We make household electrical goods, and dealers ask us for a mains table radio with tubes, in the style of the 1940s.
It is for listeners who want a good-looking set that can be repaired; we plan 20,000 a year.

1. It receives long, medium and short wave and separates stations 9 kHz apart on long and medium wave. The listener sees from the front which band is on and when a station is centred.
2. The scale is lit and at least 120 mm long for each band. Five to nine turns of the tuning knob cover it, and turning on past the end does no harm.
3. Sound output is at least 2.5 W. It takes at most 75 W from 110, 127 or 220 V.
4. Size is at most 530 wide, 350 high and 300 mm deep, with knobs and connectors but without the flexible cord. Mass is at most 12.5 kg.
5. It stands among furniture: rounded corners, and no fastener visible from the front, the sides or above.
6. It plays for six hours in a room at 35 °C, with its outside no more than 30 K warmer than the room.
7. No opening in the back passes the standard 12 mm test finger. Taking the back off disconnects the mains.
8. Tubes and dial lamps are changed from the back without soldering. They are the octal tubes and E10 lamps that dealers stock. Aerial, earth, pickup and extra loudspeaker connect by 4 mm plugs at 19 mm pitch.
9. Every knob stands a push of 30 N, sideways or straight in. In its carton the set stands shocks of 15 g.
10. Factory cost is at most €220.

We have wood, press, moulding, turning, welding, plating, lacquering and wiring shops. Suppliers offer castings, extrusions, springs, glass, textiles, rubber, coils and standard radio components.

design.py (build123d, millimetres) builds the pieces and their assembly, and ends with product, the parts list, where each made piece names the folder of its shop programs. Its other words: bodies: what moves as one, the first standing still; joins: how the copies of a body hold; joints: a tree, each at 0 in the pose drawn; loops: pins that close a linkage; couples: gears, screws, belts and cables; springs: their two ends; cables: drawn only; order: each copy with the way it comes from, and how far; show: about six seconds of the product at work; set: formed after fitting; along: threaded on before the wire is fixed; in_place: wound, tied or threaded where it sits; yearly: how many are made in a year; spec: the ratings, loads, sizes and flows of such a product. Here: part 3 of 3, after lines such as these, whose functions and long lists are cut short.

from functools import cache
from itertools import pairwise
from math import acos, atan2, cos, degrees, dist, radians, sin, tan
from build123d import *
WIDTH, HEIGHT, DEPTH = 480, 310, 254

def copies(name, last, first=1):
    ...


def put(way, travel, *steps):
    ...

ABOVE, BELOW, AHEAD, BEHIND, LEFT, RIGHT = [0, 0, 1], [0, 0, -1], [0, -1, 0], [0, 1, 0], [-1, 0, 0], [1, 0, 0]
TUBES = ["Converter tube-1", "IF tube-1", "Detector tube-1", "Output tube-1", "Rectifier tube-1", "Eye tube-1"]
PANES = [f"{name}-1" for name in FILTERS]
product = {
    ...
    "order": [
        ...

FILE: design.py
        {"group": "chassis", "steps": [
            {"put": ["Chassis-1"]}, *put(LEFT, 20, "Chassis cheek-1"), *put(RIGHT, 20, "Chassis cheek-2"),
            {"put": copies("Clinch nut", 4), "path": [[0, 0, 15], [0, -25, 0], [0, 0, -40]]}, *put(ABOVE, 20, copies("Board post", 6)),
            *put(AHEAD, 15, copies("Cover post", 3)), *put(BEHIND, 15, copies("Earth stud", 2)),
            {"group": "reflector", "steps": [{"put": ["Reflector-1"]}, *put(BEHIND, 25, copies("Scale post", 4))]},
            *put(AHEAD, 40, "@reflector", copies("Reflector rivet", 2)),
            *put(BEHIND, 40, ["Mains inlet-1", "Fuse holder-1", "Tap fuse holder-1", "Voltage selector-1", "Socket strip-1"],
                 copies("Apron rivet", 6)),
            *put(AHEAD, 40, copies("Can nut", 4, 3), copies("Earth tag", 2), copies("Lock washer", 14, 13), copies("Nut", 14, 13)),
            {"group": "gang", "steps": [{"put": ["Tuning capacitor-1", "Capacitor rotor-1"]},
                                        *put(AHEAD, 40, "@moulded Drum-1", "Cord spring-1"), *put(BELOW, 60, "Set screw-5")]},
            *put(ABOVE, 200, copies("Grommet", 2), copies("Tube socket", 6), copies("Socket rivet", 12), "Mains transformer-1",
                 "Output transformer-1", copies("IF transformer", 2), copies("Electrolytic", 2), "@gang"),
            *put(BELOW, 70, copies("Lock washer", 12), copies("Nut", 12), copies("Can nut", 2)),
            *[{"put": unit, "path": [[0, 60, 0], [0, 0, -70]]}
              for unit in (["Volume control-1", "Volume shaft-1"], ["Band switch-1", "Band shaft-1"], ["Bush-1"])],
            *put(BELOW, 70, "Component board-1", copies("Board screw", 6)), *put(BEHIND, 25, copies("Lamp holder", 2), "Bush-2"),
            *put(AHEAD, 70, copies("Bush washer", 4), copies("Bush nut", 4), "Spindle-1", "Pointer shaft-1", copies("Lamp", 2)),
            *put(LEFT, 15, copies("E clip", 3)), *put(BEHIND, 25, "@moulded Pulley-1"),
            {"put": ["Dial cord-1"], "in_place": "wound"},
            {"group": "pointer", "steps": [{"put": ["Pointer cap-1"]}, *put(BEHIND, 15, "Pointer-1")]},
            {"group": "flag", "steps": [{"put": ["Band flag-1"]}, *put(AHEAD, 10, *PANES)]},
            *put(AHEAD, 60, "@moulded Band crank-1", "@flag", "Scale-1", copies("Scale screw", 4), "Mask ring-1", "@pointer"),
            *put(BELOW, 60, "Set screw-6"),
            {"put": ["Set screw-4"], "path": [[0, 0, -25], [0, 30, 0], [0, 0, 140]]},  # last: it sets the pointer to the capacitor
            *put(ABOVE, 30, TUBES[:5], copies("Grid clip", 3), "Speaker plug-1")]},
        *put(BEHIND, 260, "@chassis", "Eye tube-1", "Eye socket-1"),
        *put(BELOW, 30, copies("Sleeve", 4), copies("Washer", 4), copies("Chassis screw", 4)),
        *put(AHEAD, 30, *copies("@moulded Knob", 3), copies("Knob ring", 3)), *put(BELOW, 19, copies("Set screw", 3)),
        *put(BELOW, 10, copies("Knob plug", 3)),
        {"group": "back", "steps": [{"put": ["Back cover-1"]}, *put(BEHIND, 20, "Cord block-1", copies("Block rivet", 2))]},

        *put(BEHIND, 30, "@back", copies("Washer", 13, 5), copies("Panel screw", 10, 5), copies("Cover screw", 3)),
    ],
    "show": [{"move": {"volume": -120}, "seconds": 0.5}, {"move": {"volume": 30}, "seconds": 0.7}, {"light": True, "seconds": 0.5},
             {"move": {"band": -60}, "seconds": 0.8}, {"move": {"band": -30}, "seconds": 0.5},
             {"move": {"tuning": 1300}, "seconds": 1.6}, {"move": {"tuning": -700}, "seconds": 2}],
    "spec": {"size": [WIDTH, None, HEIGHT], "grams": 10460, "volts": 220, "watts": 65,
             "hot": {"Mains transformer-1": 65, **dict(zip(TUBES, (70, 70, 60, 150, 150, 55)))},
             "work": [{"drive": "tuning", "by": "finger", "out": "rotor", "travel": 180, "newtons": 30}]},
}
